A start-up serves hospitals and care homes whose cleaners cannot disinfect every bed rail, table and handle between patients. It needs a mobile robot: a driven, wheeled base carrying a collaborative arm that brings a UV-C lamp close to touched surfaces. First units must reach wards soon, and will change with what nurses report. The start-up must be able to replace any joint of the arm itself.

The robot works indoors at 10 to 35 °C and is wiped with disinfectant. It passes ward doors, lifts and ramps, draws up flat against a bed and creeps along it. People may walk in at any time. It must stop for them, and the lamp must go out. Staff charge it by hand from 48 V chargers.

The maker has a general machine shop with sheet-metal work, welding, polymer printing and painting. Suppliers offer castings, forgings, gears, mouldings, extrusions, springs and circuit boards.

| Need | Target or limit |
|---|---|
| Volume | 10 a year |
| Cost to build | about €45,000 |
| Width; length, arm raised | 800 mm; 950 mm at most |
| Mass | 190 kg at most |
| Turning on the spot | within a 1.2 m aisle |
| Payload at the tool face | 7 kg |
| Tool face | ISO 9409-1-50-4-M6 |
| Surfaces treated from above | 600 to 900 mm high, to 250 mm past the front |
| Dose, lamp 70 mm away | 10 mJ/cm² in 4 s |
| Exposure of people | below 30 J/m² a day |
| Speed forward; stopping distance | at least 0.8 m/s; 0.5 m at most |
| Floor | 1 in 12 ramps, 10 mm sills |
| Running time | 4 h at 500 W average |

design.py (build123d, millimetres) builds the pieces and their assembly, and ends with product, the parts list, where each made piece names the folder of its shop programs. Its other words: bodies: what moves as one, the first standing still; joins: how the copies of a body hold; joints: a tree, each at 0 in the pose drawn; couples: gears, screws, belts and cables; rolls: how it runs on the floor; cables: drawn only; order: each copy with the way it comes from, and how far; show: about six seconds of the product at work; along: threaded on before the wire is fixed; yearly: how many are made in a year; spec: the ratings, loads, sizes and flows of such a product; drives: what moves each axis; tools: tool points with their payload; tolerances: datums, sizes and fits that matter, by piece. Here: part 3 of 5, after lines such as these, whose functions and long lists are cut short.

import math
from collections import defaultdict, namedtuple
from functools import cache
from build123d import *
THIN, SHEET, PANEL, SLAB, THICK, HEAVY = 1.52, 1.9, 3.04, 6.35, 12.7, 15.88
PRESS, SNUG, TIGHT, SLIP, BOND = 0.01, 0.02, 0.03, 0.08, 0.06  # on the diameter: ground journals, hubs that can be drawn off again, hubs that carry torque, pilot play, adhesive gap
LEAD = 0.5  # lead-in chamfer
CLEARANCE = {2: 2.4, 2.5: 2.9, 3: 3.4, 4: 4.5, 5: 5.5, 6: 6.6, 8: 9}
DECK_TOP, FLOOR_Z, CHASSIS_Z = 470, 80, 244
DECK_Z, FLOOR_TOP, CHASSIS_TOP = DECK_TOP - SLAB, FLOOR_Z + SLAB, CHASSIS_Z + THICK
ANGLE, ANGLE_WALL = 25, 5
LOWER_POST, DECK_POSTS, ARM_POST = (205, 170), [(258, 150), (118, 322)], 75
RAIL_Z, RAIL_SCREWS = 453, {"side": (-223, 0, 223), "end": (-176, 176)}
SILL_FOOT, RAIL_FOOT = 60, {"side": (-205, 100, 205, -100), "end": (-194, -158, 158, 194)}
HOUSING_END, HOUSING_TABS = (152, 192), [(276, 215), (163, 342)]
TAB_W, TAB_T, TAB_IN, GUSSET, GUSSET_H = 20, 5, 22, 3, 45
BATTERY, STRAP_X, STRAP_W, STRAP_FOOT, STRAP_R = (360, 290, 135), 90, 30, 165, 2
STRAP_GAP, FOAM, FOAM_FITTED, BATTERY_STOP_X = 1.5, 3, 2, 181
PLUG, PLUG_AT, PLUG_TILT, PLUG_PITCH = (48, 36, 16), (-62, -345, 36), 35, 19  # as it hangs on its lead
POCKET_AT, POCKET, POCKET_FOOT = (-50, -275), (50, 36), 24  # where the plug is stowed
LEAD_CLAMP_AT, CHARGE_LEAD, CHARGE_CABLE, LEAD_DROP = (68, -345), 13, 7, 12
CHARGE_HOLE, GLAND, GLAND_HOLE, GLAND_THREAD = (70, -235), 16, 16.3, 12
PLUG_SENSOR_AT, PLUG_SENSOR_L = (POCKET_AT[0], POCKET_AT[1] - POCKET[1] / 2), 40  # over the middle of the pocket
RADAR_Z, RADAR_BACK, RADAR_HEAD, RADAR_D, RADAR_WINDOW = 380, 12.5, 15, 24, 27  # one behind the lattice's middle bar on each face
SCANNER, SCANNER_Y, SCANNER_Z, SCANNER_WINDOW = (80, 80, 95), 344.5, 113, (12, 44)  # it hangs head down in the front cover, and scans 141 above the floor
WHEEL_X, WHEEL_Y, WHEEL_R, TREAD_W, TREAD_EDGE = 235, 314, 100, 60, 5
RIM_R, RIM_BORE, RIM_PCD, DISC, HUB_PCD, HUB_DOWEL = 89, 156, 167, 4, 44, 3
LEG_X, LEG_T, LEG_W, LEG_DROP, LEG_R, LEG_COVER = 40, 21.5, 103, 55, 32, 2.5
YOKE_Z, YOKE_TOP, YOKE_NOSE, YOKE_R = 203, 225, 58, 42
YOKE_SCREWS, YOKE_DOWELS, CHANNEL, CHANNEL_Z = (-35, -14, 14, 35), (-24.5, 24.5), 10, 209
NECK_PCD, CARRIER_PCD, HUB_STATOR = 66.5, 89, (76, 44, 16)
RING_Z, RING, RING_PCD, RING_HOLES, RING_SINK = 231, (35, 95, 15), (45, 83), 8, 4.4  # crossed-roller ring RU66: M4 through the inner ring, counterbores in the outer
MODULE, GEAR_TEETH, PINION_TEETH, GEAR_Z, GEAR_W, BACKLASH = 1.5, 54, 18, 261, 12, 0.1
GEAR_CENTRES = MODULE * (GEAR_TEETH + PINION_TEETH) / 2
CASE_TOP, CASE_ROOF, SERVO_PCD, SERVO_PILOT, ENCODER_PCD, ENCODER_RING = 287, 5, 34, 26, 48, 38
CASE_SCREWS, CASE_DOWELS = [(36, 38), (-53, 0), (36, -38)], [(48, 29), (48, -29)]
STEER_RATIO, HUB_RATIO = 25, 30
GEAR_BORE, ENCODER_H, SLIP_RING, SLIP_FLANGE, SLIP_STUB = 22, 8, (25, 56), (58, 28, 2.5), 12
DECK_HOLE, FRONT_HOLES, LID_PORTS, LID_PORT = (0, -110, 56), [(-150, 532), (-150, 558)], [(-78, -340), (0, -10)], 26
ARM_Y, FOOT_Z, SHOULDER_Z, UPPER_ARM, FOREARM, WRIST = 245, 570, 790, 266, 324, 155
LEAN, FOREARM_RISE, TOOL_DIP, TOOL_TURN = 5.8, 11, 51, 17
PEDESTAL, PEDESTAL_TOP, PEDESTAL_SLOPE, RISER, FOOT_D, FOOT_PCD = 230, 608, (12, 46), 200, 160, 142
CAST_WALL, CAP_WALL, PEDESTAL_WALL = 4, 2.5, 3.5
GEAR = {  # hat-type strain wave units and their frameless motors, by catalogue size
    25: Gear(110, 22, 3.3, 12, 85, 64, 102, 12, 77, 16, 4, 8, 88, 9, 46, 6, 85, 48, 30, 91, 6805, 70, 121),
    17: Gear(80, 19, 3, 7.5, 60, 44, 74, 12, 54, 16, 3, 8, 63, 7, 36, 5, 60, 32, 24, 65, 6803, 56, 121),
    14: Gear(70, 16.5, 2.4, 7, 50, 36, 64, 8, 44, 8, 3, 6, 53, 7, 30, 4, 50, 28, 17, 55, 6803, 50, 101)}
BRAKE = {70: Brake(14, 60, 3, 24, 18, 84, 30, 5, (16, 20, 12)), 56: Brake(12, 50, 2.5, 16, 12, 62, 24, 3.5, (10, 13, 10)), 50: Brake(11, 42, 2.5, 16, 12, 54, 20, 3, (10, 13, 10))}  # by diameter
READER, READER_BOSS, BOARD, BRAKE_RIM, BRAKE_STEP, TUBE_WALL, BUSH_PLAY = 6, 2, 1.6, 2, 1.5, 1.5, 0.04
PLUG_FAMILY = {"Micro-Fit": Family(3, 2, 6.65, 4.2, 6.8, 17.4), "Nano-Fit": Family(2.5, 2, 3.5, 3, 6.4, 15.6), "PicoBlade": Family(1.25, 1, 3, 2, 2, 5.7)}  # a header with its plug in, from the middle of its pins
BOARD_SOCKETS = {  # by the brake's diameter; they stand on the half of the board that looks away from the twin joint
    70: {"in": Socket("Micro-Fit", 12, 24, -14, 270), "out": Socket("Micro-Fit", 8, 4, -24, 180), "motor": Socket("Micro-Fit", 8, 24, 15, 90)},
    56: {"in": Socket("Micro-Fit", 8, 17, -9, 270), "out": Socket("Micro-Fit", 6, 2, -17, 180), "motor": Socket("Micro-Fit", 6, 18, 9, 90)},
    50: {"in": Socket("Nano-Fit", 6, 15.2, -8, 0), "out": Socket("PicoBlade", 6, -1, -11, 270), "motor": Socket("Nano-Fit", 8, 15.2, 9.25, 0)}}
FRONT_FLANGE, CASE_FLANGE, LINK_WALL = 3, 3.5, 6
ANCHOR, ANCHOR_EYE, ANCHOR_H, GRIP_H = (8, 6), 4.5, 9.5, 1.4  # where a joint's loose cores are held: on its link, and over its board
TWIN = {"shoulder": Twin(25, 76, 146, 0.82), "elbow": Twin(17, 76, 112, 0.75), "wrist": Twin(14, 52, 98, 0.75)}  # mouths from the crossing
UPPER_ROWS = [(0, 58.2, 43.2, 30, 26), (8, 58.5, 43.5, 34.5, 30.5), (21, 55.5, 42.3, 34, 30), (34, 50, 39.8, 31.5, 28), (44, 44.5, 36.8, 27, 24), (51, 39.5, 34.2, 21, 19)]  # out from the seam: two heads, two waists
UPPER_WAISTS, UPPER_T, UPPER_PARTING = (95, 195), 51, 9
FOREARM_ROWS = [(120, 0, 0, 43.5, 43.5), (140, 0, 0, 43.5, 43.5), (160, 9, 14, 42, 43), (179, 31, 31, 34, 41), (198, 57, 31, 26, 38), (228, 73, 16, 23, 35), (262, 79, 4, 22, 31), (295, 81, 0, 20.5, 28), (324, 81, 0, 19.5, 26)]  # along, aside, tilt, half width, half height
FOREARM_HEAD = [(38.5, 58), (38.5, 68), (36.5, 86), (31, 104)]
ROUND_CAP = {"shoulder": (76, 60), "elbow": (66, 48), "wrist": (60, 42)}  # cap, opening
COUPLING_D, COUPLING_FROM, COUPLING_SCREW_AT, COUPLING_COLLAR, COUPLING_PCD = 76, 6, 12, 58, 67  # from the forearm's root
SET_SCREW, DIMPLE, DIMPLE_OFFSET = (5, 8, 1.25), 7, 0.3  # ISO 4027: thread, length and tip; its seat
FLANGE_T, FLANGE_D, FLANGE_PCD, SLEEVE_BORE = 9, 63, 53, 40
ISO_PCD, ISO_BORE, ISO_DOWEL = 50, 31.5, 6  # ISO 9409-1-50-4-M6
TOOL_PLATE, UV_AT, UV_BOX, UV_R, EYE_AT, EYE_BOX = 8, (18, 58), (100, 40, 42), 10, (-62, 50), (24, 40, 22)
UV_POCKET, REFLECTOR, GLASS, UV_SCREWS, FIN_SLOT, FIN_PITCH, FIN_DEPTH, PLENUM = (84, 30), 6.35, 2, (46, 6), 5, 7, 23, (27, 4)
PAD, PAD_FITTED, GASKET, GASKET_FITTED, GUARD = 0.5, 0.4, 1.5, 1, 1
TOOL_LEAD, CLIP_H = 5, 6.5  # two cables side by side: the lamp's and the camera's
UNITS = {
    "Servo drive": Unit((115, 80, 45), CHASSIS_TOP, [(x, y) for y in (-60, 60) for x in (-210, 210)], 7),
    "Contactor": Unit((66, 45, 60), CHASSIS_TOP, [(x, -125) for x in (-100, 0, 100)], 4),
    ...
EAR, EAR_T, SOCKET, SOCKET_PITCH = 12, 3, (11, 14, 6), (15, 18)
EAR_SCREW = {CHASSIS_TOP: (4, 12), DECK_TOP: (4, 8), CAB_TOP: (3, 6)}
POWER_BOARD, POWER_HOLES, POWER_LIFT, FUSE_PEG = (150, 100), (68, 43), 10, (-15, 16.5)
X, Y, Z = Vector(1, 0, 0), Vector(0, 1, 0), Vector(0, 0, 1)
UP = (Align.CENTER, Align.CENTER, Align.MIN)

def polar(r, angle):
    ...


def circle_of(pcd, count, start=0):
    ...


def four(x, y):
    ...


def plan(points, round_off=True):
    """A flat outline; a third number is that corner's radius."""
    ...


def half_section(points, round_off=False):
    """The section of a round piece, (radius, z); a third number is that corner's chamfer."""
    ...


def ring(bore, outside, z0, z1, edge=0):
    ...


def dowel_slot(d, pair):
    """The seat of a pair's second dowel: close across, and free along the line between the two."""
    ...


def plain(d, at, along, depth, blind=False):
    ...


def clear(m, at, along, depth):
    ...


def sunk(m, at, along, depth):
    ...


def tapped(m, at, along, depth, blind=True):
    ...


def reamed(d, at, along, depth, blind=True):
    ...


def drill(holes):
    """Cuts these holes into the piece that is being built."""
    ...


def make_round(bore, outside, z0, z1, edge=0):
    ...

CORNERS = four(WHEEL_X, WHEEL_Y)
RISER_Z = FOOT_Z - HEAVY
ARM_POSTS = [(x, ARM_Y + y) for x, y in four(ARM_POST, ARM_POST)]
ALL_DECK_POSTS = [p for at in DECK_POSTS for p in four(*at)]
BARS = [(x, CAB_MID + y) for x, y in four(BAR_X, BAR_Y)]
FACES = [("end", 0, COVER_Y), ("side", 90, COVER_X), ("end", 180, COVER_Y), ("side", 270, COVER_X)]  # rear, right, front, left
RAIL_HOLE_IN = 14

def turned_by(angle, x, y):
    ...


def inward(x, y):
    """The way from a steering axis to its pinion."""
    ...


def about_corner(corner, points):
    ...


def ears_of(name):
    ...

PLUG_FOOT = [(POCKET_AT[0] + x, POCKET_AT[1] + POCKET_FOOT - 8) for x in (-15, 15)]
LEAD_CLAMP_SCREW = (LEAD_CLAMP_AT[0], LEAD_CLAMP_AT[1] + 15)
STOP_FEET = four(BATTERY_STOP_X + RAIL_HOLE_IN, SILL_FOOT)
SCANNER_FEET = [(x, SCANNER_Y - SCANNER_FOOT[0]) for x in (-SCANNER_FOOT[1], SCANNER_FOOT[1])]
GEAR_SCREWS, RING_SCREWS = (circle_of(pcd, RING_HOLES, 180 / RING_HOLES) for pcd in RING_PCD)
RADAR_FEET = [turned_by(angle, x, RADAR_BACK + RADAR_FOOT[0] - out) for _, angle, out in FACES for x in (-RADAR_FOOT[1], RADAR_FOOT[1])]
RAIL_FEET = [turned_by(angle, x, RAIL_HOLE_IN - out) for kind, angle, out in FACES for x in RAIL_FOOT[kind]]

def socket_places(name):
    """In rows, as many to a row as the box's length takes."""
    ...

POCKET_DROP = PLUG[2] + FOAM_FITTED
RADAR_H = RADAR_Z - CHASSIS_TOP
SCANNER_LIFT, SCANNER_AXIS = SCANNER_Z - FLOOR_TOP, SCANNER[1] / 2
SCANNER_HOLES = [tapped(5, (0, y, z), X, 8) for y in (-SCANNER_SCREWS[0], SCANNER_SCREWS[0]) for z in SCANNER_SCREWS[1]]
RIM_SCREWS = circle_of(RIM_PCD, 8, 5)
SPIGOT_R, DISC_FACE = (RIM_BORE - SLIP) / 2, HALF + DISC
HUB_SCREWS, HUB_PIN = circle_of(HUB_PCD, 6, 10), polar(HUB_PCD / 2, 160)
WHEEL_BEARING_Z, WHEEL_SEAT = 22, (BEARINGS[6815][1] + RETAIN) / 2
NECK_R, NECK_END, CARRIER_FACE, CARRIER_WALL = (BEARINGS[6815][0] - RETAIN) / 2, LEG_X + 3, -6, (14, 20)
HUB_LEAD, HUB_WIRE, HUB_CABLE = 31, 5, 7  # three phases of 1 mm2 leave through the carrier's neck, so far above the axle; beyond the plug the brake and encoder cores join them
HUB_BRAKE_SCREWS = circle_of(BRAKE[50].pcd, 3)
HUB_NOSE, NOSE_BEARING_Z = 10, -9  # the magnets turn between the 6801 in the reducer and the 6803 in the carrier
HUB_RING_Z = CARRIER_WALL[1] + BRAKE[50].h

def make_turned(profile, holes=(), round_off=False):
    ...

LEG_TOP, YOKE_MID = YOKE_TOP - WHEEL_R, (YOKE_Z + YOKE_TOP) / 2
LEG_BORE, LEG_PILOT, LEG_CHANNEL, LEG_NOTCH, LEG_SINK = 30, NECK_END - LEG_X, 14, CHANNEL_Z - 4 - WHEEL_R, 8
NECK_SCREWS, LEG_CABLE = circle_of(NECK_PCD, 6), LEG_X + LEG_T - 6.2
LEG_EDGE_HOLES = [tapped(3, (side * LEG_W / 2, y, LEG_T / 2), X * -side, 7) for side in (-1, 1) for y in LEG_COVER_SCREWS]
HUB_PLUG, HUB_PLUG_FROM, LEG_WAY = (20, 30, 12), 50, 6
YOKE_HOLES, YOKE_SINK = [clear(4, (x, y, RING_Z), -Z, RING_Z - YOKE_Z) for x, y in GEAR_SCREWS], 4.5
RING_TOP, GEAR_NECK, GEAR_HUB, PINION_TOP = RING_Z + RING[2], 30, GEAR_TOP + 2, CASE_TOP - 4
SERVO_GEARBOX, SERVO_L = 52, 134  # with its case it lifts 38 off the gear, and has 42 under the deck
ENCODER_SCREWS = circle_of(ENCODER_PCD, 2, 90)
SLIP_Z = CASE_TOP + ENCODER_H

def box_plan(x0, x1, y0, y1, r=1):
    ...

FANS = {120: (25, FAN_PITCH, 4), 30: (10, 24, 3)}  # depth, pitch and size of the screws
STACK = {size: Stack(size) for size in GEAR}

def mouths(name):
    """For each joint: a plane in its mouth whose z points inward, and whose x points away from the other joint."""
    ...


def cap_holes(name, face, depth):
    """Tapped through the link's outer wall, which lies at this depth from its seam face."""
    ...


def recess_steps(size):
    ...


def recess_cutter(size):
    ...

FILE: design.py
def link_holes(size, face=Plane.XY):
    """face: the link's seam face, z pointing into the link."""
    s = STACK[size]
    at = lambda x, y: face.from_local_coords((x, y, s.recess))
    return [clear(s.gear.link_m, at(x, y), face.z_dir, LINK_WALL) for x, y in s.link_screws] + [reamed(s.dowel_d, at(*s.dowel), face.z_dir, LINK_WALL, False)]


@cache
def make_link_grommet(hole):
    """Bonded into a link's cable hole from inside; its collar lies on z = 0."""
    return make_turned([(hole / 2 - 3, 0.2 - LINK_WALL, LEAD), ((hole - BOND) / 2, 0.2 - LINK_WALL, LEAD), ((hole - BOND) / 2, 0), (hole / 2 + 1.5, 0), (hole / 2 + 1.5, 1, LEAD), (hole / 2 - 3, 1, LEAD)])


@cache
def make_core_anchor():
    """Stands between two of a link's screws, and ties the cores, which run along y above the screws' heads."""
    with BuildPart() as anchor:
        Box(*ANCHOR, ANCHOR_H + ANCHOR[0] / 2, align=UP)
        fillet(anchor.edges().filter_by(Axis.Y).group_by(Axis.Z)[-1], 3)
        drill([plain(ANCHOR_EYE, (0, -ANCHOR[1] / 2, ANCHOR_H), Y, ANCHOR[1])])
    return anchor.part


def upper_outline(z, shoulder, elbow, low_waist, high_waist):
    """Two round heads and the waisted shank between them."""
    a, b = polar(shoulder, 62), polar(elbow, 110)
    flanks = [Edge.make_spline([Vector(a[0], s * a[1], z), Vector(UPPER_WAISTS[0], s * low_waist, z), Vector(UPPER_WAISTS[1], s * high_waist, z), Vector(UPPER_ARM + b[0], s * b[1], z)],
                               [Vector(a[1], -s * a[0]).normalized(), Vector(b[1], -s * b[0]).normalized()]) for s in (1, -1)]
    return Wire([flanks[0], Edge.make_three_point_arc(flanks[0] @ 1, (UPPER_ARM + elbow, 0, z), flanks[1] @ 1), flanks[1], Edge.make_three_point_arc(flanks[1] @ 0, (-shoulder, 0, z), flanks[0] @ 0)])


UPPER_HEADS = [(0, 25, "shoulder"), (UPPER_ARM, 17, "elbow")]


@cache
def upper_skin():
    return Solid.make_loft([upper_outline(*row) for row in UPPER_ROWS])


@cache
def upper_room():
    with BuildPart() as room:
        add(Solid.make_loft([upper_outline(z, *(v - CAST_WALL - z / 60 for v in sizes)) for z, *sizes in UPPER_ROWS]))
        split(bisect_by=Plane.XY.offset(CAST_WALL), keep=Keep.TOP)
        split(bisect_by=Plane.XY.offset(UPPER_T - CAST_WALL), keep=Keep.BOTTOM)
        for x, size, _ in UPPER_HEADS:  # the walls that the joints bolt to
            s, g = STACK[size], GEAR[size]
            boss = [(0, 0), (s.radius + 2, 0), (s.radius + 2, s.skirt + CAST_WALL), (g.flange / 2 + 6, s.recess), (g.flange / 2 + 2, s.recess + LINK_WALL), (0, s.recess + LINK_WALL)]
            add(Pos(x, 0) * Solid.revolve(half_section(boss), 360, Axis.Z), mode=Mode.SUBTRACT)
    return room.part


@cache
def make_upper_arm():
    with BuildPart() as arm:
        add(upper_skin())
        add(upper_room(), mode=Mode.SUBTRACT)
        for x, size, cap in UPPER_HEADS:
            add(Pos(x, 0) * recess_cutter(size), mode=Mode.SUBTRACT)
            with Locations((x, 0, UPPER_T - CAST_WALL)):
                Cylinder(ROUND_CAP[cap][1] / 2, CAST_WALL, align=UP, mode=Mode.SUBTRACT)
            drill(link_holes(size, Plane((x, 0, 0))) + cap_holes(cap, Plane((x, 0, 0)), UPPER_T))
    return arm.part


FOREARM_ROOT = Plane((FOREARM_ROWS[0][0], 0, 0), x_dir=Y, z_dir=X)
FOREARM_SEAM = Plane((FOREARM, FOREARM_HEAD[0][1], 0), x_dir=X, z_dir=Y)
FOREARM_T = FOREARM_HEAD[-1][1] - FOREARM_HEAD[0][1]
COUPLING_TO = STACK[17].recess + LINK_WALL
ROOT_BORES = [(GEAR[17].d / 2 + 0.5, COUPLING_FROM - 0.5), (COUPLING_D / 2, COUPLING_TO)]
# Six cone points bear on the far flanks of their dimples, and so draw the coupling's end hard onto the collar; two dowels take the torque
ROOT_SCREWS, ROOT_DOWELS = [Vector(x, y, 0) for x, y in circle_of(2, 6)], circle_of(COUPLING_PCD, 2, 90)
ROOT_HOLES = [tapped(SET_SCREW[0], FOREARM_ROOT.from_local_coords(out * (STACK[17].radius + 0.5) + Z * COUPLING_SCREW_AT), FOREARM_ROOT.origin - FOREARM_ROOT.from_local_coords(out), 6.2, False) for out in ROOT_SCREWS]
ROOT_DOWEL_HOLES = [reamed(4 + SNUG, FOREARM_ROOT.from_local_coords((x, y, COUPLING_TO)), X, 6.5) for x, y in ROOT_DOWELS]  # a slip fit; both stay round, to bear the torque on their full width


def forearm_shank(wall):
    sections = []
    for x, y, tilt, wide, high in FOREARM_ROWS:
        points = [Vector(0, (wide - wall) * a, (high - wall) * b) for a, b in circle_of(2, 16, 180)]
        sections.append(Pos(x, y) * Rot(Z=tilt) * Wire([Edge.make_spline(points, periodic=True)]))
    return Solid.make_loft(sections)


def forearm_head(wall, z0, z1):
    """The round head on the wrist axis, between two depths from its seam face."""
    flank = Edge.make_spline([Vector(r - wall, 0, y - FOREARM_HEAD[0][1]) for r, y in FOREARM_HEAD])
    section = Face(Wire([flank, *Wire.make_polygon([flank @ 1, (0, 0, FOREARM_T), (0, 0, 0), flank @ 0], close=False).edges()]))
    head = Solid.revolve(section, 360, Axis.Z)
    return FOREARM_SEAM * (head & Solid.make_cylinder(60, z1 - z0, Plane.XY.offset(z0)) if wall else head)


@cache
def forearm_skin():
    return forearm_shank(0).fuse(forearm_head(0, 0, FOREARM_T))


@cache
def forearm_room():
    s = STACK[14]
    with BuildPart() as room:
        add(forearm_shank(CAST_WALL + 0.3))
        add(forearm_head(CAST_WALL, s.recess, FOREARM_T - CAST_WALL))
        boss = [(0, -1), (s.radius + 2, -1), (s.radius + 2, s.skirt + CAST_WALL), (s.radius - 2, s.recess + LINK_WALL), (0, s.recess + LINK_WALL)]
        add(FOREARM_SEAM * Solid.revolve(half_section(boss), 360, Axis.Z), mode=Mode.SUBTRACT)
        collar = [(COUPLING_COLLAR / 2, -1), (50, -1), (50, COUPLING_TO + 13), (42, COUPLING_TO + 13), (COUPLING_COLLAR / 2, COUPLING_TO + 9)]
        add(FOREARM_ROOT * Solid.revolve(half_section(collar), 360, Axis.Z), mode=Mode.SUBTRACT)
    return room.part


@cache
def make_forearm():
    (skirt, shallow), (pilot, deep) = ROOT_BORES
    with BuildPart() as arm:
        add(forearm_skin())
        add(forearm_room(), mode=Mode.SUBTRACT)
        add(FOREARM_SEAM * recess_cutter(14), mode=Mode.SUBTRACT)
        add(FOREARM_SEAM * Solid.make_cylinder(ROUND_CAP["wrist"][1] / 2, CAST_WALL + 1, Plane.XY.offset(FOREARM_T - CAST_WALL - 0.5)), mode=Mode.SUBTRACT)
        add(FOREARM_ROOT * Solid.revolve(half_section([(0, -1), (skirt, -1), (skirt, shallow), (pilot + LEAD, shallow), (pilot, shallow + LEAD), (pilot, deep), (0, deep)]), 360, Axis.Z), mode=Mode.SUBTRACT)
        drill(link_holes(14, FOREARM_SEAM) + cap_holes("wrist", FOREARM_SEAM, FOREARM_T) + ROOT_HOLES + ROOT_DOWEL_HOLES)
    return arm.part


# The round links are drawn from their seam face, +z into the link.
COUPLING_R = (COUPLING_D - SLIP) / 2
COUPLING = [(GEAR[17].flange / 2, COUPLING_FROM, LEAD), (COUPLING_R, COUPLING_FROM, LEAD), (COUPLING_R, COUPLING_TO, LEAD), *recess_steps(17)[:3:-1]]
COUPLING_DOWEL_HOLES = [reamed(4, (x, y, COUPLING_TO), -Z, 4.5) for x, y in ROOT_DOWELS]
COUPLING_HOLES = (link_holes(17) + COUPLING_DOWEL_HOLES
                  + [plain(2, out * COUPLING_R + Z * (COUPLING_SCREW_AT - DIMPLE_OFFSET), -out, DIMPLE / 2, True)._replace(sink=DIMPLE) for out in ROOT_SCREWS])
SET_SCREW_TOP = COUPLING_R - DIMPLE / 2 + DIMPLE_OFFSET + SET_SCREW[2] / 2 + SET_SCREW[1]
FOOT_H, FOOT_FLANGE = SHOULDER_Z - TWIN["shoulder"].along - GEAR[25].band - FOOT_Z, 16
FOOT = [*recess_steps(25)[::-1], (STACK[25].radius, 0, LEAD), (STACK[25].radius, 14), (61, FOOT_H - FOOT_FLANGE), (FOOT_D / 2, FOOT_H - FOOT_FLANGE, 1), (FOOT_D / 2, FOOT_H, LEAD), (50, FOOT_H, LEAD), (50, STACK[25].recess + LINK_WALL)]
FOOT_SCREWS, FOOT_DOWELS = circle_of(FOOT_PCD, 4), circle_of(FOOT_PCD, 2, 45)
FOOT_HOLES = link_holes(25) + [tapped(8, (x, y, FOOT_H), -Z, FOOT_FLANGE, False) for x, y in FOOT_SCREWS]
FOOT_SEATS = [(x, -y) for x, y in FOOT_DOWELS]  # a round hole and a slot
FOOT_DOWEL_HOLE, FOOT_SLOT, FOOT_SLOT_DEPTH = reamed(6, (*FOOT_SEATS[0], FOOT_H), -Z, FOOT_FLANGE, False), dowel_slot(6, FOOT_SEATS), 8
SLEEVE_L, SLEEVE_PORT = WRIST - FLANGE_T - TWIN["wrist"].along - GEAR[14].band, 27
SLEEVE = [*recess_steps(14)[::-1], (STACK[14].radius, 0, LEAD), (STACK[14].radius, SLEEVE_L - 8), (FLANGE_D / 2 + 1, SLEEVE_L), (SLEEVE_BORE / 2, SLEEVE_L, LEAD), (SLEEVE_BORE / 2, STACK[14].recess + LINK_WALL)]
FLANGE_SCREWS, ISO_SCREWS, ISO_PIN = circle_of(FLANGE_PCD, 4, 22.5), circle_of(ISO_PCD, 4, 45), (ISO_PCD / 2, 0)
SLEEVE_PORTS = [Vector(*polar(1, angle)) for angle in (115, 140)]
SLEEVE_HOLES = (link_holes(14) + [tapped(3, (x, y, SLEEVE_L), -Z, 8) for x, y in FLANGE_SCREWS]
                + [reamed(8, out * STACK[14].radius + Z * SLEEVE_PORT, -out, STACK[14].radius - SLEEVE_BORE / 2 + 0.5, False) for out in SLEEVE_PORTS])
TOOL_FLANGE = [(9, -2), ((SLEEVE_BORE - SLIP) / 2, -2, LEAD), ((SLEEVE_BORE - SLIP) / 2, 0), (FLANGE_D / 2, 0), (FLANGE_D / 2, FLANGE_T, LEAD), (ISO_BORE / 2, FLANGE_T, LEAD), (ISO_BORE / 2, FLANGE_T - 6), (9, FLANGE_T - 6)]
TOOL_FLANGE_HOLES = ([sunk(3, (x, y, FLANGE_T), -Z, FLANGE_T) for x, y in FLANGE_SCREWS] + [tapped(6, (x, y, FLANGE_T), -Z, FLANGE_T, False) for x, y in ISO_SCREWS]
                     + [reamed(ISO_DOWEL, (*ISO_PIN, FLANGE_T), -Z, FLANGE_T, False)])


@cache
def make_forearm_coupling():
    return make_turned(COUPLING, COUPLING_HOLES)


@cache
def make_arm_foot():
    with BuildPart() as foot:
        revolve(half_section(FOOT), Axis.Z)
        extrude(Plane.XY.offset(FOOT_H) * FOOT_SLOT, FOOT_SLOT_DEPTH, dir=-Z, mode=Mode.SUBTRACT)
        drill([*FOOT_HOLES, FOOT_DOWEL_HOLE])
    return foot.part


@cache
def make_wrist_sleeve():
    return make_turned(SLEEVE, SLEEVE_HOLES)


@cache
def make_tool_flange():
    return make_turned(TOOL_FLANGE, TOOL_FLANGE_HOLES)


@cache
def make_flush_port():
    """An 8 mm socket or button, sealed into its hole with adhesive; the face round it is z = 0."""
    return make_turned([(0, -9), (4 - BOND / 2, -9, LEAD), (4 - BOND / 2, 0), (5, 0), (5, 2.5, LEAD), (3, 2.5), (3, 1.5), (0, 1.5)])


PEDESTAL_SCREWS = (-55, 55)
RISER_HOLES = ([clear(8, (x, y, HEAVY), -Z, HEAVY) for x, y in four(ARM_POST, ARM_POST) + FOOT_SCREWS]
               + [reamed(6, (x, y, HEAVY), -Z, HEAVY, False) for x, y in FOOT_DOWELS] + [tapped(4, (x, side * RISER / 2, HEAVY / 2), Y * -side, 10) for x in PEDESTAL_SCREWS for side in (-1, 1)])


@cache
def make_riser_plate():
    with BuildPart() as plate:
        with BuildSketch():
            RectangleRounded(RISER, RISER, 6)
            Circle(25, mode=Mode.SUBTRACT)
        extrude(amount=HEAVY)
        drill(RISER_HOLES)
    return plate.part


def pedestal_block(wall):
    (inset, drop), h, w = PEDESTAL_SLOPE, PEDESTAL_TOP - DECK_TOP - wall, PEDESTAL / 2 - wall
    return Solid.make_loft([(Plane.XY.offset(z) * box_plan(-v, v, -v, v, 6 - wall)).outer_wire() for z, v in ((0, w), (h + wall - drop, w), (h, w - inset))], ruled=True)


@cache
def make_pedestal_cover():
    """The front half; the rear half is the same piece."""
    screw_z = RISER_Z + HEAVY / 2 - DECK_TOP
    with BuildPart() as cover:
        add(pedestal_block(0))
        add(pedestal_block(PEDESTAL_WALL), mode=Mode.SUBTRACT)
        Cylinder(63, 200, align=UP, mode=Mode.SUBTRACT)
        split(bisect_by=Plane.XZ.offset(-0.2), keep=Keep.BOTTOM)
        with Locations([Plane((x, RISER / 2, screw_z), z_dir=Y) for x in PEDESTAL_SCREWS]):
            Cylinder(7, (PEDESTAL - RISER) / 2 - 2, align=UP)
        drill([clear(4, (x, RISER / 2, screw_z), Y, 4) for x in PEDESTAL_SCREWS] + [plain(8.5, (x, RISER / 2 + 4.2, screw_z), Y, 15) for x in PEDESTAL_SCREWS])
    return cover.part


# ================================================================ tool: the arm's flange is z = 0
UV_X, UV_Y = UV_AT
STEM, UV_END, EYE_END, UV_NEAR, UV_FAR, EYE_NEAR = ISO_PCD / 2 + 8, UV_X + UV_BOX[0] / 2, EYE_AT[0] - EYE_BOX[0] / 2, UV_Y - UV_BOX[1] / 2, UV_Y + UV_BOX[1] / 2, EYE_AT[1] - EYE_BOX[1] / 2
TOOL_OUTLINE = [(-STEM, -STEM, STEM), (STEM, -STEM, STEM), (STEM, UV_NEAR, UV_R), (UV_END, UV_NEAR, UV_R), (UV_END, UV_FAR, UV_R), (EYE_END, UV_FAR, UV_R), (EYE_END, EYE_NEAR, 3), (-STEM, EYE_NEAR, UV_R)]
UV_FIXINGS, EYE_FIXINGS = [(-43, 0), (43, 0)], [(0, -10), (0, 10)]
TOOL_HOLES = [sunk(6, (x, y, TOOL_PLATE), -Z, TOOL_PLATE) for x, y in ISO_SCREWS] + [reamed(ISO_DOWEL, (*ISO_PIN, TOOL_PLATE), -Z, TOOL_PLATE, False)]
TOOL_BACK_HOLES = [sunk(4, (UV_X + x, UV_Y + y, 0), Z, TOOL_PLATE) for x, y in UV_FIXINGS] + [sunk(3, (EYE_AT[0] + x, EYE_AT[1] + y, 0), Z, TOOL_PLATE) for x, y in EYE_FIXINGS]
TOOL_PILOT = 3


@cache
def make_tool_plate():
    with BuildPart() as plate:
        extrude(plan(TOOL_OUTLINE), TOOL_PLATE, dir=Z)
        revolve(ring(0, ISO_BORE - SLIP, -TOOL_PILOT, 0), Axis.Z)
        drill(TOOL_HOLES + TOOL_BACK_HOLES)
    return plate.part


UV_FLOOR = UV_BOX[2] - PAD_FITTED - BOARD - REFLECTOR - GLASS - GASKET_FITTED
FIN_SLOTS = [side * (5.5 + FIN_PITCH * k) for side in (-1, 1) for k in range(4)]
UV_PORT, UV_LEAD, UV_FANS, LED_SCREWS = (35, 22), (35, 0), [(-16, 15.1), (16, 15.1)], [(x, 0) for x in (-30, -11, 8, 27)]  # each fan blows through four slots
UV_FAN_SCREWS = [(x + aside, z + FANS[30][1] / 2) for x, z in UV_FANS for aside in (-FANS[30][1] / 2, FANS[30][1] / 2)]
UV_BACK_HOLES = [tapped(4, (x, y, 0), Z, 10) for x, y in UV_FIXINGS]

UV_FRONT_HOLES = ([tapped(2.5, (x, y, UV_BOX[2]), -Z, 7) for x, y in four(*UV_SCREWS)] + [tapped(2, (x, y, UV_FLOOR), -Z, 5) for x, y in LED_SCREWS]
                  + [plain(8, (*UV_LEAD, UV_FLOOR), -Z, UV_FLOOR - UV_PORT[1], True)])
UV_PORT_HOLES = [reamed(8, (UV_PORT[0], UV_BOX[1] / 2, UV_PORT[1]), -Y, UV_BOX[1], False)]
UV_FAN_HOLES = [tapped(3, (x, -UV_BOX[1] / 2, z), Y, 7) for x, z in UV_FAN_SCREWS]


@cache
def make_uv_housing():
    with BuildPart() as housing:
        with BuildSketch():
            RectangleRounded(*UV_BOX[:2], UV_R)
        extrude(amount=UV_BOX[2])
        with BuildSketch(Plane.XY.offset(UV_FLOOR)):
            RectangleRounded(*UV_POCKET, 4)
        extrude(amount=20, mode=Mode.SUBTRACT)
        with Locations([(x, 0) for x in FIN_SLOTS]):
            Box(FIN_SLOT, UV_BOX[1], FIN_DEPTH, align=UP, mode=Mode.SUBTRACT)
        with Locations([Plane((x, -UV_BOX[1] / 2, z), z_dir=Y) for x, z in UV_FANS]):
            Cylinder(PLENUM[0] / 2, PLENUM[1], align=UP, mode=Mode.SUBTRACT)
        drill(UV_BACK_HOLES + UV_FRONT_HOLES + UV_PORT_HOLES + UV_FAN_HOLES)
    return housing.part


@cache
def make_lead_bush():
    """Lines the hole that the fans' leads come in by."""
    return make_round(5.6, 8, -6, 0, 0.3)


def make_uv_layer(thickness, opening=None):
    with BuildPart() as layer:
        with BuildSketch():
            RectangleRounded(UV_POCKET[0] - 0.4, UV_POCKET[1] - 0.4, 4)
            if opening:
                RectangleRounded(*opening, 2, mode=Mode.SUBTRACT)
        extrude(amount=thickness)
    return layer.part


UV_OPENING = (76, 23)


@cache
def make_thermal_pad():
    """Takes the board's heat to the housing; the board's own screws squeeze it."""
    with BuildPart() as pad:
        add(make_uv_layer(PAD))
        drill([plain(8, (*UV_LEAD, 0), Z, PAD)] + [clear(2, (x, y, 0), Z, PAD) for x, y in LED_SCREWS])
    return pad.part


@cache
def make_led_board():
    with BuildPart() as board:
        add(make_uv_layer(BOARD))
        drill([clear(2, (x, y, 0), Z, BOARD) for x, y in LED_SCREWS])
    return board.part


@cache
def make_reflector():
    return make_uv_layer(REFLECTOR, UV_OPENING)


@cache
def make_quartz_window():
    return make_uv_layer(GLASS)


@cache
def make_window_gasket():
    """Holds the glass down on the reflector, rim over rim, so that nothing bends it."""
    return make_uv_layer(GASKET, UV_OPENING)


@cache
def make_uv_bezel():
    with BuildPart() as bezel:
        with BuildSketch():
            RectangleRounded(*UV_BOX[:2], UV_R)
            RectangleRounded(*UV_OPENING, 2, mode=Mode.SUBTRACT)
            with Locations(*four(*UV_SCREWS)):
                Circle(CLEARANCE[2.5] / 2, mode=Mode.SUBTRACT)
        extrude(amount=PANEL)
    return bezel.part


EYE_HOLES = [tapped(3, (x, y, 0), Z, 6) for x, y in EYE_FIXINGS]


@cache
def make_wrist_camera():
    with BuildPart() as camera:
        with BuildSketch():
            RectangleRounded(*EYE_BOX[:2], 5)
        extrude(amount=EYE_BOX[2])
        with Locations((0, -9, EYE_BOX[2] - 1), (0, 9, EYE_BOX[2] - 1)):
            Cylinder(5, 1, align=UP, mode=Mode.SUBTRACT)
        drill(EYE_HOLES)
    return camera.part


@cache
def make_cable_clip():
    """A self-adhesive saddle that grips the two tool cables, along x."""
    with BuildPart() as clip:
        Box(24, 14, CLIP_H + 6.5, align=UP)
        fillet(clip.edges().filter_by(Axis.X).group_by(Axis.Z)[-1], 6)
        drill([plain(2 * TOOL_LEAD + 0.4, (-12, 0, CLIP_H), X, 24)])
    return clip.part


# ================================================================ where each copy stands, and the order of assembly
PLACES, BODIES, SCREWS = defaultdict(list), defaultdict(list), {}
JOINS, JOINTS, COUPLES, DRIVES, CABLES, WHEELS = [], [], [], [], [], []
HERE = Location()
STANDARD = {"Cap": "ISO4762", "Button": "ISO7380", "Black button": "ISO7380", "Sunk": "ISO10642", "Black sunk": "ISO10642"}  # all screws are set with medium threadlocker


def way_in(frame, way):
    return [round(v, 5) for v in (frame * Pos(way)).position - frame.position]


def point_in(frame, point=(0, 0, 0)):
    return [round(v, 3) for v in (frame * Pos(point)).position]


def facing(at, out):
    return Location(Plane(at, z_dir=out))


class Bench:
    """A group that is built up step by step; places and ways are given in its frame."""

    def __init__(self, name, frame=HERE, body="frame"):
        self.name, self.frame, self.body, self.steps = name, frame, body, []

    def copy(self, piece, at=HERE, body=None):
        PLACES[piece].append(self.frame * at)
        BODIES[body or self.body].append(name := f"{piece}-{len(PLACES[piece])}")
        return name

    def step(self, names, way, travel):
        self.steps.append({"put": names, "from": way_in(self.frame, way), "travel": travel} if self.steps else {"put": names})
        return names

    def put(self, piece, at=HERE, way=Z, travel=120, body=None):
        return self.step([self.copy(piece, at, body)], way, travel)[0]

    def several(self, piece, places, way=Z, travel=120, body=None):
        return self.step([self.copy(piece, at, body) for at in places], way, travel)

    def unit(self, parts, way=Z, travel=120):
        """The parts (piece, place, body) of one bought unit."""
        return self.step([self.copy(*part) for part in parts], way, travel)

    def screws(self, kind, m, length, seats, out=Z, body=None, sunk_by=0):
        SCREWS[piece := f"{kind} screw M{m}x{length}"] = {"bought": f"{STANDARD[kind]} M{m}x{length}", **({"finish": "blackened steel"} if "Black" in kind else {"finish": "zinc steel"} if kind == "Button" else {})}
        return self.several(piece, [facing(seat, out) for seat in seats], out, length + sunk_by + 2, body)

    def fit(self, bench, way=Z, travel=150):
        self.steps.append({"group": bench.name, "steps": bench.steps})
        self.steps.append({"put": [f"@{bench.name}"], "from": way_in(self.frame, way), "travel": travel})

    def then_down(self, drop):
        """The last step's way out goes on downward."""
        way, travel = self.steps[-1].pop("from"), self.steps[-1].pop("travel")
        self.steps[-1]["path"] = [[travel * v for v in way], [0, 0, -drop]]

    def bearing(self, number, at, way, inner, outer):
        return self.unit([(f"Inner ring {number}", at, inner), (f"Outer ring {number}", at, outer)], way)


def level(points, z):
    return [(x, y, z) for x, y in points]


def join(how, *pairs):
    JOINS.extend([a, b, how] for a, b in pairs)


def hinge(name, on, moves, frame, axis=Z, span=None):
    JOINTS.append({"name": name, "type": "hinge", "on": on, "moves": moves, "at": point_in(frame), "axis": way_in(frame, axis), **({"range": span} if span else {})})


def cable(d, *stops, finish="black rubber"):
    """Straight runs between the stops (body, point), with bends of 3.3 diameters."""
    stops, through = [(body, Vector(point)) for body, point in stops], []
    ways = [(b[1] - a[1]).normalized() for a, b in zip(stops, stops[1:])]
    for (body, at), before, after in zip(stops, [ways[0], *ways], [*ways, ways[-1]]):
        reach = 3.3 * d * math.tan(math.radians(before.get_angle(after)) / 2)
        for point, way in [(at - before * reach, before), (at + after * reach, after)][:1 + (reach > 0.01)]:
            through.append([body, [round(v, 2) for v in point], [round(v, 4) for v in way]])
    CABLES.append({"d": d, "finish": finish, "through": through})


def fixed_cable(d, *points, finish="black rubber"):
    cable(d, *[("frame", p) for p in points], finish=finish)


def loose_cable(d, stops, first, last, finish="black rubber"):
    """A cable that hangs in a smooth curve through the stops."""
    points = [Vector(p) for _, p in stops]
    ways = [first, *((b - p).normalized() + (p - a).normalized() for a, p, b in zip(points, points[1:], points[2:])), last]
    CABLES.append({"d": d, "finish": finish, "through": [[body, [round(v, 1) for v in p], [round(v, 4) for v in Vector(w).normalized()]] for (body, _), p, w in zip(stops, points, ways)]})


def socket(name, k, copy=0):
    unit = UNITS[name]
    return Vector(*unit.places[copy], unit.level) + Vector(*socket_places(name)[k], unit.size[2] + SOCKET[2])


def drive_socket(k, corner):
    """Counted from the middle of the base: bus, supply, steering servo, hub motor, steering encoder, ultrasonic sensor, safety loop."""
    return socket("Servo drive", k if CORNERS[corner][0] > 0 else UNITS["Servo drive"].sockets - 1 - k, corner)


def over(point, z):
    return Vector(point).X, Vector(point).Y, z


def hop(d, a, b, z, *via, finish="black rubber"):
    fixed_cable(d, a, over(a, z), *level(via, z), over(b, z), b, finish=finish)


def mount_units(bench, at_level):
    for name, unit in UNITS.items():
        if unit.level == at_level:
            bench.several(name, [Pos(x, y, at_level) for x, y in unit.places], travel=30)
            bench.screws("Cap", *EAR_SCREW[at_level], [(x + dx, y + dy, at_level + EAR_T) for x, y in unit.places for dx, dy in ears_of(name)])


# ---------------------------------------------------------------- wheel modules
LEG_AT = Location(Plane((LEG_X, 0, WHEEL_R), x_dir=Y, z_dir=X))


def wheel_unit(tag, frame, tread):
    steer, wheel, rotor = f"{tag} leg", f"{tag} wheel", f"{tag} wheel rotor"
    axle = frame * Pos(0, 0, WHEEL_R) * Rot(Y=90)
    hub = Bench(f"{tag} wheel unit", axle, steer)
    carrier = hub.put("Hub carrier")
    stator = hub.put("Hub stator", Pos(0, 0, 13 - HUB_STATOR[2]), -Z)
    runner = Bench(f"{tag} wheel shaft", axle, rotor)
    shaft, magnets = runner.put("Hub shaft"), runner.put("Hub rotor", way=-Z)
    inner, outer = runner.bearing(6803, Pos(0, 0, CARRIER_WALL[0]), Z, rotor, steer)
    nose_inner, nose_outer = runner.bearing(6801, Pos(0, 0, NOSE_BEARING_Z), -Z, rotor, steer)
    sun = runner.put("Hub reducer input", way=-Z)  # pressed onto the bare shaft, whose other end stands on the anvil
    hub.fit(runner, -Z)
    brake, reader = (Pos(0, 0, z) * Rot(Z=180) for z in (CARRIER_WALL[1], HUB_RING_Z))
    _, disc = hub.unit([("Brake 50", brake, steer), ("Brake disc 50", brake, rotor)])  # pressed on while the shaft's nose is still open and stands on the anvil
    reducer, output = hub.unit([("Hub reducer case", HERE, steer), ("Hub reducer output", HERE, wheel)], -Z)  # slides over sun and bearing without force
    hub.screws("Cap", 4, 12, level(circle_of(CARRIER_PCD, 6), -11), -Z)
    _, code = hub.unit([("Encoder reader 50", reader, steer), ("Motor ring 50", reader, rotor)])
    hub.screws("Cap", 2.5, 25, level(HUB_BRAKE_SCREWS, reader.position.Z + READER + READER_BOSS))
    face = Bench(f"{tag} outer side", axle, wheel)
    outer_disc = face.put("Outer disc")
    pin = face.put(f"Dowel {HUB_DOWEL}x10", Pos(*HUB_PIN, 1 - DISC_FACE))  # pressed in while the disc lies on the anvil; it slides into the reducer
    hub.fit(face, -Z)
    hub.screws("Sunk", 4, 12, level(HUB_SCREWS, -DISC_FACE - 0.5), -Z, wheel)
    tyre = Bench(f"{tag} tyre", axle, wheel)
    rim, band = tyre.put("Rim"), tyre.put(tread)
    hub.fit(tyre)
    hub.screws("Sunk", 3, 10, level(RIM_SCREWS, -DISC_FACE), -Z, wheel)
    side = Bench(f"{tag} inner side", axle, wheel)
    inner_disc = side.put("Inner disc")
    big_inner, big_outer = side.bearing(6815, Pos(0, 0, WHEEL_BEARING_Z), -Z, steer, wheel)
    hub.fit(side)
    hub.screws("Sunk", 3, 10, level(RIM_SCREWS, DISC_FACE), Z, wheel)
    hub.put("Hub spacer")
    join("press", (inner, shaft), (nose_inner, shaft), (sun, shaft), (disc, shaft), (pin, outer_disc))
    join("glue", (outer, carrier), (nose_outer, reducer), (big_inner, carrier), (big_outer, inner_disc), (stator, carrier), (magnets, shaft), (code, shaft))
    join("overmould", (band, rim))

    hub.frame = frame * LEG_AT
    leg = hub.put("Wheel leg")
    join("glue", (hub.put("Hub plug", Pos(0, HUB_PLUG_FROM, LEG_T - LEG_CHANNEL)), leg))
    hub.screws("Cap", 4, 20, level(NECK_SCREWS, LEG_T - LEG_SINK))

    ahead = Z if way_in(axle, Z)[0] < 0 else -Z
    hinge(wheel, steer, wheel, axle, ahead)
    hinge(rotor, steer, rotor, axle, ahead)
    COUPLES.append({"follows": rotor, "drive": wheel, "ratio": HUB_RATIO, "between": [sun, output], "unit": True})
    DRIVES.append({"joint": wheel, "by": [stator, magnets], "rated": 16, "peak": 40, "speed": 570, "brake": True})
    WHEELS.append([wheel, band])
    lie, back, b = LEG_CABLE - LEG_X, reader.position.Z + READER - LEG_X, BRAKE[50]
    for d, points in ((HUB_WIRE, [(0, HUB_LEAD, 13 - LEG_X), (0, HUB_LEAD, lie), (0, HUB_PLUG_FROM, lie)]),
                      (2, [(0, b.lead, back - READER), (0, b.lead, 2), (-5, b.lead, lie), (-6, HUB_PLUG_FROM, lie)]),  # brake
                      (3, [(4.2, b.lead - 1, back), (4.2, b.lead - 1, lie), (6, HUB_PLUG_FROM, lie)])):  # encoder
        cable(d, *[(steer, point_in(hub.frame, p)) for p in points])
    return hub


def wheel_module(base, number, tag, heading, tread):
    x, y = CORNERS[number]
    frame, corner = Pos(x, y) * Rot(Z=heading), Pos(x, y) * Rot(Z=inward(x, y))
    steer, pinion_body = f"{tag} leg", f"{tag} pinion"
    hinge(f"{tag} steering", "frame", steer, frame * Pos(0, 0, RING_Z + RING[2] / 2), Z, [-170, 170])
    base.unit([("Slewing outer ring", corner * Pos(0, 0, RING_Z), "frame"), ("Slewing inner ring", frame * Pos(0, 0, RING_Z), steer)], -Z)
    base.screws("Cap", 4, 20, level(about_corner((x, y), RING_SCREWS), RING_Z + RING_SINK), -Z)
    top = Bench(f"{tag} yoke", frame, steer)
    yoke = top.put("Yoke")
    join("press", *[(pin, yoke) for pin in top.several("Dowel 5x20", [facing((LEG_X - 8, aside, YOKE_MID), X) for aside in YOKE_DOWELS], X)])
    base.fit(top, -Z)
    base.frame = frame
    base.screws("Cap", 4, 30, level(GEAR_SCREWS, YOKE_Z + YOKE_SINK), -Z, steer)
    gear = base.put("Steering gear", body=steer)
    base.screws("Cap", 4, 35, level(GEAR_SCREWS, GEAR_HUB), body=steer)
    base.frame = frame * LEG_AT
    base.fit(wheel_unit(tag, frame, tread), travel=20)
    base.then_down(230)
    base.screws("Cap", 6, 25, [(aside, YOKE_MID - WHEEL_R, LEG_T - LEG_SINK) for aside in YOKE_SCREWS], body=steer, sunk_by=LEG_SINK)
    base.then_down(230)
    base.put("Leg cover", travel=40, body=steer)
    base.then_down(230)
    for out in (X, -X):
        base.screws("Black button", 3, 8, [h.at + out * (LEG_COVER + 0.2) for h in LEG_EDGE_HOLES if h.along.dot(out) < 0], out, steer)
    base.frame = HERE
    join("press", *[(pin, "Chassis plate-1") for pin in base.several("Dowel 4x16", [Pos(*p, CHASSIS_TOP - 10) for p in about_corner((x, y), CASE_DOWELS)])])

    drive = Bench(f"{tag} steering drive", corner)
    servo = Pos(GEAR_CENTRES, 0)
    meshed = servo * Rot(Z=180 + 180 / PINION_TEETH + (inward(x, y) - heading) * GEAR_TEETH / PINION_TEETH)
    drive.put("Gear case", Pos(0, 0, CHASSIS_TOP))
    motor = drive.unit([("Steering servo", servo, "frame"), ("Steering servo shaft", meshed, pinion_body)])
    drive.screws("Cap", 4, 10, [(GEAR_CENTRES + dx, dy, CASE_TOP - CASE_ROOF) for dx, dy in circle_of(SERVO_PCD, 4, 45)], -Z)
    key = drive.put("Key", meshed, Vector(way_in(meshed, X)), 4, pinion_body)
    drive.then_down(40)
    pinion = drive.put("Steering pinion", meshed, -Z, body=pinion_body)
    drive.put("End washer", servo * Pos(0, 0, GEAR_Z - 1), -Z, body=pinion_body)
    drive.screws("Button", 4, 10, [(GEAR_CENTRES, 0, GEAR_Z - 1)], -Z, pinion_body)
    base.fit(drive)
    base.screws("Cap", 4, 40, level(about_corner((x, y), CASE_SCREWS), CASE_TOP))
    _, code = base.unit([("Steering encoder", corner * Pos(0, 0, CASE_TOP), "frame"), ("Steering encoder ring", frame * Pos(0, 0, CASE_TOP), steer)])
    bush = base.put("Rotor bush", frame * Pos(0, 0, SLIP_Z), body=steer)
    _, stub = base.unit([("Slip ring", corner * Pos(0, 0, SLIP_Z), "frame"), ("Slip ring rotor", frame * Pos(0, 0, SLIP_Z), steer)])
    base.screws("Cap", 3, 16, level(about_corner((x, y), ENCODER_SCREWS), SLIP_Z + SLIP_FLANGE[2]))
    join("glue", (code, gear), (bush, gear))
    join("press", (key, motor[1]), (stub, bush))
    hinge(pinion_body, "frame", pinion_body, corner * servo * Pos(0, 0, CASE_TOP + 8))
    COUPLES.append({"follows": pinion_body, "drive": f"{tag} steering", "ratio": -GEAR_TEETH / PINION_TEETH, "between": [pinion, gear]})
    DRIVES.append({"joint": f"{tag} steering", "by": motor, "rated": 21, "peak": 54, "speed": 180})

    sx, sy = math.copysign(1, x), math.copysign(1, y)
    plug = lambda k: drive_socket(k + 1, number)
    in_leg = [(LEG_CABLE, 0, WHEEL_R + HUB_PLUG_FROM + HUB_PLUG[1]), (LEG_CABLE, 0, CHANNEL_Z + 8), (0, 0, CHANNEL_Z + 8), (0, 0, SLIP_Z - SLIP_STUB)]
    cable(HUB_CABLE, *[(steer, point_in(frame, p)) for p in in_leg])
    hop(HUB_CABLE, (x, y, SLIP_Z + SLIP_RING[1]), plug(2), 380, (x, y - sy * 80), (plug(2).X, sy * 185))
    outlet, start = Vector(point_in(corner * servo, (28, 0, CASE_TOP + SERVO_L - 25))), point_in(corner, (-ENCODER_PCD / 2, 0, SLIP_Z))
    fixed_cable(6, outlet, outlet + Vector(way_in(corner, X)) * 25, over(plug(1), outlet.Z), plug(1))
    hop(4, start, plug(3), 345, (x + sx * 16, y - sy * 70), (sx * 226, sy * 195), (sx * 226, sy * 115))
    hop(7, POWER_PLUGS[number], plug(0), 400)


# ---------------------------------------------------------------- base
POWER_TOP = CHASSIS_TOP + POWER_LIFT + BOARD
POWER_PLUGS = [Vector(x, y, POWER_TOP) for x, y in [(-45, -36), (45, -36), (-45, 36), (45, 36), (-15, 36), (15, 36), (9, -36), (-9, -36)]]  # four drives, arm, UV; the supply's plus and minus studs
robot = Bench("robot")
robot.put("Chassis plate", Pos(0, 0, CHASSIS_Z))
robot.several("Lower post", [Pos(x, y, FLOOR_TOP) for x, y in four(*LOWER_POST)], -Z)
robot.screws("Cap", 8, 30, level(four(*LOWER_POST), CHASSIS_TOP))
for post, spots in (("Deck post", ALL_DECK_POSTS), ("Arm post", ARM_POSTS)):
    robot.several(post, [Pos(x, y, CHASSIS_TOP) for x, y in spots])
    robot.screws("Cap", 8, 30, level(spots, CHASSIS_Z), -Z)
for number, (tag, heading, tread) in enumerate([("rear left", 0, "Amber tread"), ("rear right", 180, "Amber tread"), ("front left", 180, "Black tread"), ("front right", 0, "Black tread")]):
    wheel_module(robot, number, tag, heading, tread)

floor = Bench("floor")
floor.put("Floor plate", Pos(0, 0, FLOOR_Z))
floor.put("Battery", Pos(0, 0, FLOOR_TOP))
join("glue", *[(strip, "Battery-1") for strip in floor.several("Foam strip", [Pos(x, 0, FLOOR_TOP + BATTERY[2]) for x in (-STRAP_X, STRAP_X)])])
floor.several("Battery strap", [Pos(x, 0, FLOOR_TOP) * Rot(Z=90) for x in (-STRAP_X, STRAP_X)], travel=150)
floor.screws("Cap", 6, 8, level(four(STRAP_X, STRAP_FOOT), FLOOR_TOP + SHEET))
for kind in ("side", "end"):
    floor.several(f"{kind.title()} sill", [Rot(Z=angle) * Pos(0, -out, FLOOR_TOP) for k, angle, out in FACES if k == kind])
floor.several("Battery stop", [Rot(Z=angle) * Pos(0, BATTERY_STOP_X, FLOOR_TOP) for angle in (-90, 90)])
floor.screws("Cap", 4, 10, level([turned_by(angle, x, RAIL_HOLE_IN - out) for _, angle, out in FACES for x in (-SILL_FOOT, SILL_FOOT)] + STOP_FEET, FLOOR_TOP + ANGLE_WALL))
pocket = Bench("plug pocket", Pos(*POCKET_AT, FLOOR_Z))
join("glue", (pocket.put("Plug bracket"), pocket.put("Pocket pad", Pos(0, STRAP_W / 2 - POCKET[1], -POCKET_DROP)))[::-1])
floor.fit(pocket, -Z)
floor.screws("Cap", 4, 8, level(PLUG_FOOT, FLOOR_Z - SHEET), -Z)
floor.put("Plug sensor", Pos(*PLUG_SENSOR_AT, FLOOR_Z))
floor.put("Panel nut 12", Pos(*PLUG_SENSOR_AT, FLOOR_TOP))
guard = Bench("scanner", Pos(0, SCANNER_Y, FLOOR_TOP) * Rot(Z=90))
guard.put("Scanner bracket")
guard.unit([("Scanner", Pos(0, 0, SCANNER_LIFT), "frame"), ("Scanner window", Pos(SCANNER_AXIS, 0, SCANNER_LIFT), "frame")], X)
guard.screws("Cap", 5, 10, [h.at + Z * SCANNER_LIFT - X * PANEL for h in SCANNER_HOLES], -X)
floor.fit(guard)
floor.screws("Cap", 6, 10, level(SCANNER_FEET, FLOOR_TOP + PANEL))
floor.put("Lead clamp", Pos(*LEAD_CLAMP_AT, FLOOR_Z), -Z)
floor.screws("Cap", 4, 8, [(*LEAD_CLAMP_SCREW, FLOOR_Z - 2)], -Z)
floor.put("Gland", Pos(*CHARGE_HOLE, FLOOR_TOP))
floor.put("Panel nut 16", facing((*CHARGE_HOLE, FLOOR_Z), -Z), -Z)
robot.fit(floor, -Z, 250)
robot.screws("Cap", 8, 25, level(four(*LOWER_POST), FLOOR_Z), -Z)
plug_frame, PLUG_SLING = Pos(PLUG_AT) * Rot(X=90) * Rot(Z=PLUG_TILT), (*PLUG_AT[:2], FLOOR_Z - LEAD_DROP)
robot.put("Charge plug", plug_frame, -Y, body="charge plug")
JOINTS.append({"name": "charge lead", "type": "ball", "on": "frame", "moves": "charge plug", "at": list(PLUG_SLING), "axis": [0, 0, 1], "slack": True})  # slung between its lead and its pilot wires

mount_units(robot, CHASSIS_TOP)
robot.several("Board spacer", [Pos(x, y, CHASSIS_TOP) for x, y in four(*POWER_HOLES)])
robot.put("Power board", Pos(0, 0, POWER_TOP - BOARD))
robot.screws("Cap", 3, 20, level(four(*POWER_HOLES), POWER_TOP))
for (x, y), hand, angle in zip(four(1, 1), ("Right", "Left", "Left", "Right"), (180, 180, 0, 0)):
    robot.put(f"{hand} corner housing", Rot(Z=angle), Vector(x, y, 0).normalized())
robot.screws("Cap", 4, 12, [(x, y, CHASSIS_TOP + TAB_T) for tab in HOUSING_TABS for x, y in four(*tab)])
RADAR_AT = [Rot(Z=angle - 90) * Pos(out - RADAR_BACK, 0, CHASSIS_TOP) for _, angle, out in FACES]
robot.several("Radar bracket", RADAR_AT)
robot.screws("Cap", 4, 10, level(RADAR_FEET, CHASSIS_TOP + SHEET))
for at in RADAR_AT:
    robot.frame = at
    robot.put("Presence sensor", facing((0, 0, RADAR_H), X), X, 50)
    robot.put("Panel nut 22", facing((-SHEET, 0, RADAR_H), -X), -X, 45)
robot.frame = HERE

deck = Bench("deck")
deck.put("Deck", Pos(0, 0, DECK_Z))
deck.several("Cabinet bar", [Pos(x, y, DECK_TOP) for x, y in BARS])
deck.screws("Sunk", 5, 16, level(BARS, DECK_Z), -Z)
for piece, kind, places in (("Side rail", "side", [0]), ("End cleat", "end", RAIL_SCREWS["end"])):
    deck.several(piece, [Rot(Z=angle) * Pos(x, -out, DECK_Z) * Rot(Y=180) for k, angle, out in FACES if k == kind for x in places], -Z)
deck.screws("Sunk", 4, 12, level(RAIL_FEET, DECK_TOP))
join("snap", (deck.put("Grommet 56", Pos(*DECK_HOLE[:2], DECK_Z)), "Deck-1"))
robot.fit(deck)
robot.screws("Sunk", 8, 25, level(ALL_DECK_POSTS, DECK_TOP))

# ---------------------------------------------------------------- arm
SHOULDER = Pos(0, ARM_Y, SHOULDER_Z)
ELBOW = SHOULDER * Rot(X=LEAN) * Pos(0, 0, UPPER_ARM) * Rot(X=FOREARM_RISE - LEAN)
HOUSING_AT = {"shoulder": SHOULDER * Rot(X=-90), "elbow": ELBOW, "wrist": ELBOW * Pos(0, FOREARM, 0) * Rot(X=-FOREARM_RISE - TOOL_DIP)}
FOOT_AT = Location(Plane((0, ARM_Y, FOOT_Z + FOOT_H), x_dir=X, z_dir=-Z))
UPPER_AT = SHOULDER * Rot(X=LEAN) * Location(Plane((-TWIN["shoulder"].across - GEAR[25].band, 0, 0), x_dir=Z, z_dir=-X))
FOREARM_AT = ELBOW * Rot(Z=90)
SLEEVE_AT = HOUSING_AT["wrist"] * Pos(0, TWIN["wrist"].along + GEAR[14].band, 0) * Rot(X=-90) * Rot(Z=TOOL_TURN)
TOOL_AT = SLEEVE_AT * Pos(0, 0, SLEEVE_L + FLANGE_T)
ArmAxis = namedtuple("ArmAxis", "housing mouth link seam carried rated peak speed travel posed")
# Torque at the joint: the motor's, times the ratio, times 0.7; or the reducer's limit, if that is less.
AXES = {"J1": ArmAxis("shoulder", 1, "frame", FOOT_AT, True, 109, 217, 150, (-175, 175), 0),
        "J2": ArmAxis("shoulder", 0, "upper arm", UPPER_AT, False, 109, 217, 150, (-175, 175), LEAN),
        "J3": ArmAxis("elbow", 0, "upper arm", UPPER_AT * Pos(UPPER_ARM, 0), True, 51, 70, 150, (-175, 175), FOREARM_RISE - LEAN - 90),
        "J4": ArmAxis("elbow", 1, "forearm", FOREARM_AT * Location(FOREARM_ROOT), False, 51, 70, 180, (-175, 175), 0),
        "J5": ArmAxis("wrist", 0, "forearm", FOREARM_AT * Location(FOREARM_SEAM), True, 14, 36, 180, (-132, 147), -FOREARM_RISE - TOOL_DIP),  # beyond, the head or the sleeve meets the forearm; with the head turned that way, 132 holds on both sides
        "J6": ArmAxis("wrist", 1, "flange", SLEEVE_AT, False, 14, 36, 180, (-215, 215), -TOOL_TURN)}  # carried: the housing is the link that moves
CORE, ONWARD_CORE = {25: 1.7, 17: 1.5, 14: 1.2}, {25: 1.7, 17: 1.2, 14: 0.8}
ANCHOR_ANGLE = {"J1": 180, "J2": 60, "J3": 240, "J4": 120, "J5": 240, "J6": 180}
FEED_WAY = {"shoulder": [(0, 52, 0), (12, 47, -2), (30, 30, -2)], "elbow": [(1, 0, 0), (8, 4, -3)], "wrist": [(13, 0, 0), (15.2, 5, -4)]}  # through the housing to its second board


def stack_of(axis):
    return STACK[TWIN[AXES[axis].housing].size]


def cartridge_at(axis):
    a = AXES[axis]
    return HOUSING_AT[a.housing] * Location(mouths(a.housing)[a.mouth]) * Pos(0, 0, -stack_of(axis).mouth)


def on_board(axis, r, angle, height):
    return AXES[axis].housing, point_in(cartridge_at(axis), (*polar(r, angle), stack_of(axis).board + BOARD + height))


def strands(axis, role, count, d, *start):
    """A cable's cores, fanned out from these stops into the top of a board's plug."""
    plug = BOARD_SOCKETS[stack_of(axis).gear.brake][role]
    top, aside = PLUG_FAMILY[plug.family].h, Vector(*polar(1.05 * d, plug.latch + 90))
    for k in range(count):
        shift = aside * (k - (count - 1) / 2)
        ends = [(AXES[axis].housing, point_in(cartridge_at(axis), Vector(plug.x, plug.y, stack_of(axis).board + BOARD + z) + shift)) for z in (top + 3.5 * d, top)]
        cable(d, *[(body, Vector(at) + Vector(way_in(cartridge_at(axis), shift))) for body, at in start], *ends)


def to_plug(axis, role, d):
    """From the mouth of the joint's own tube, up between the plugs."""
    plug = BOARD_SOCKETS[stack_of(axis).gear.brake][role]
    r, angle = math.hypot(plug.x, plug.y), math.degrees(math.atan2(plug.y, plug.x))
    strands(axis, role, 3, d, on_board(axis, 0, 0, 0), on_board(axis, 0, 0, 4), on_board(axis, min(0.4 * r, r - 7 * d), angle, PLUG_FAMILY[plug.family].h + 3.5 * d))
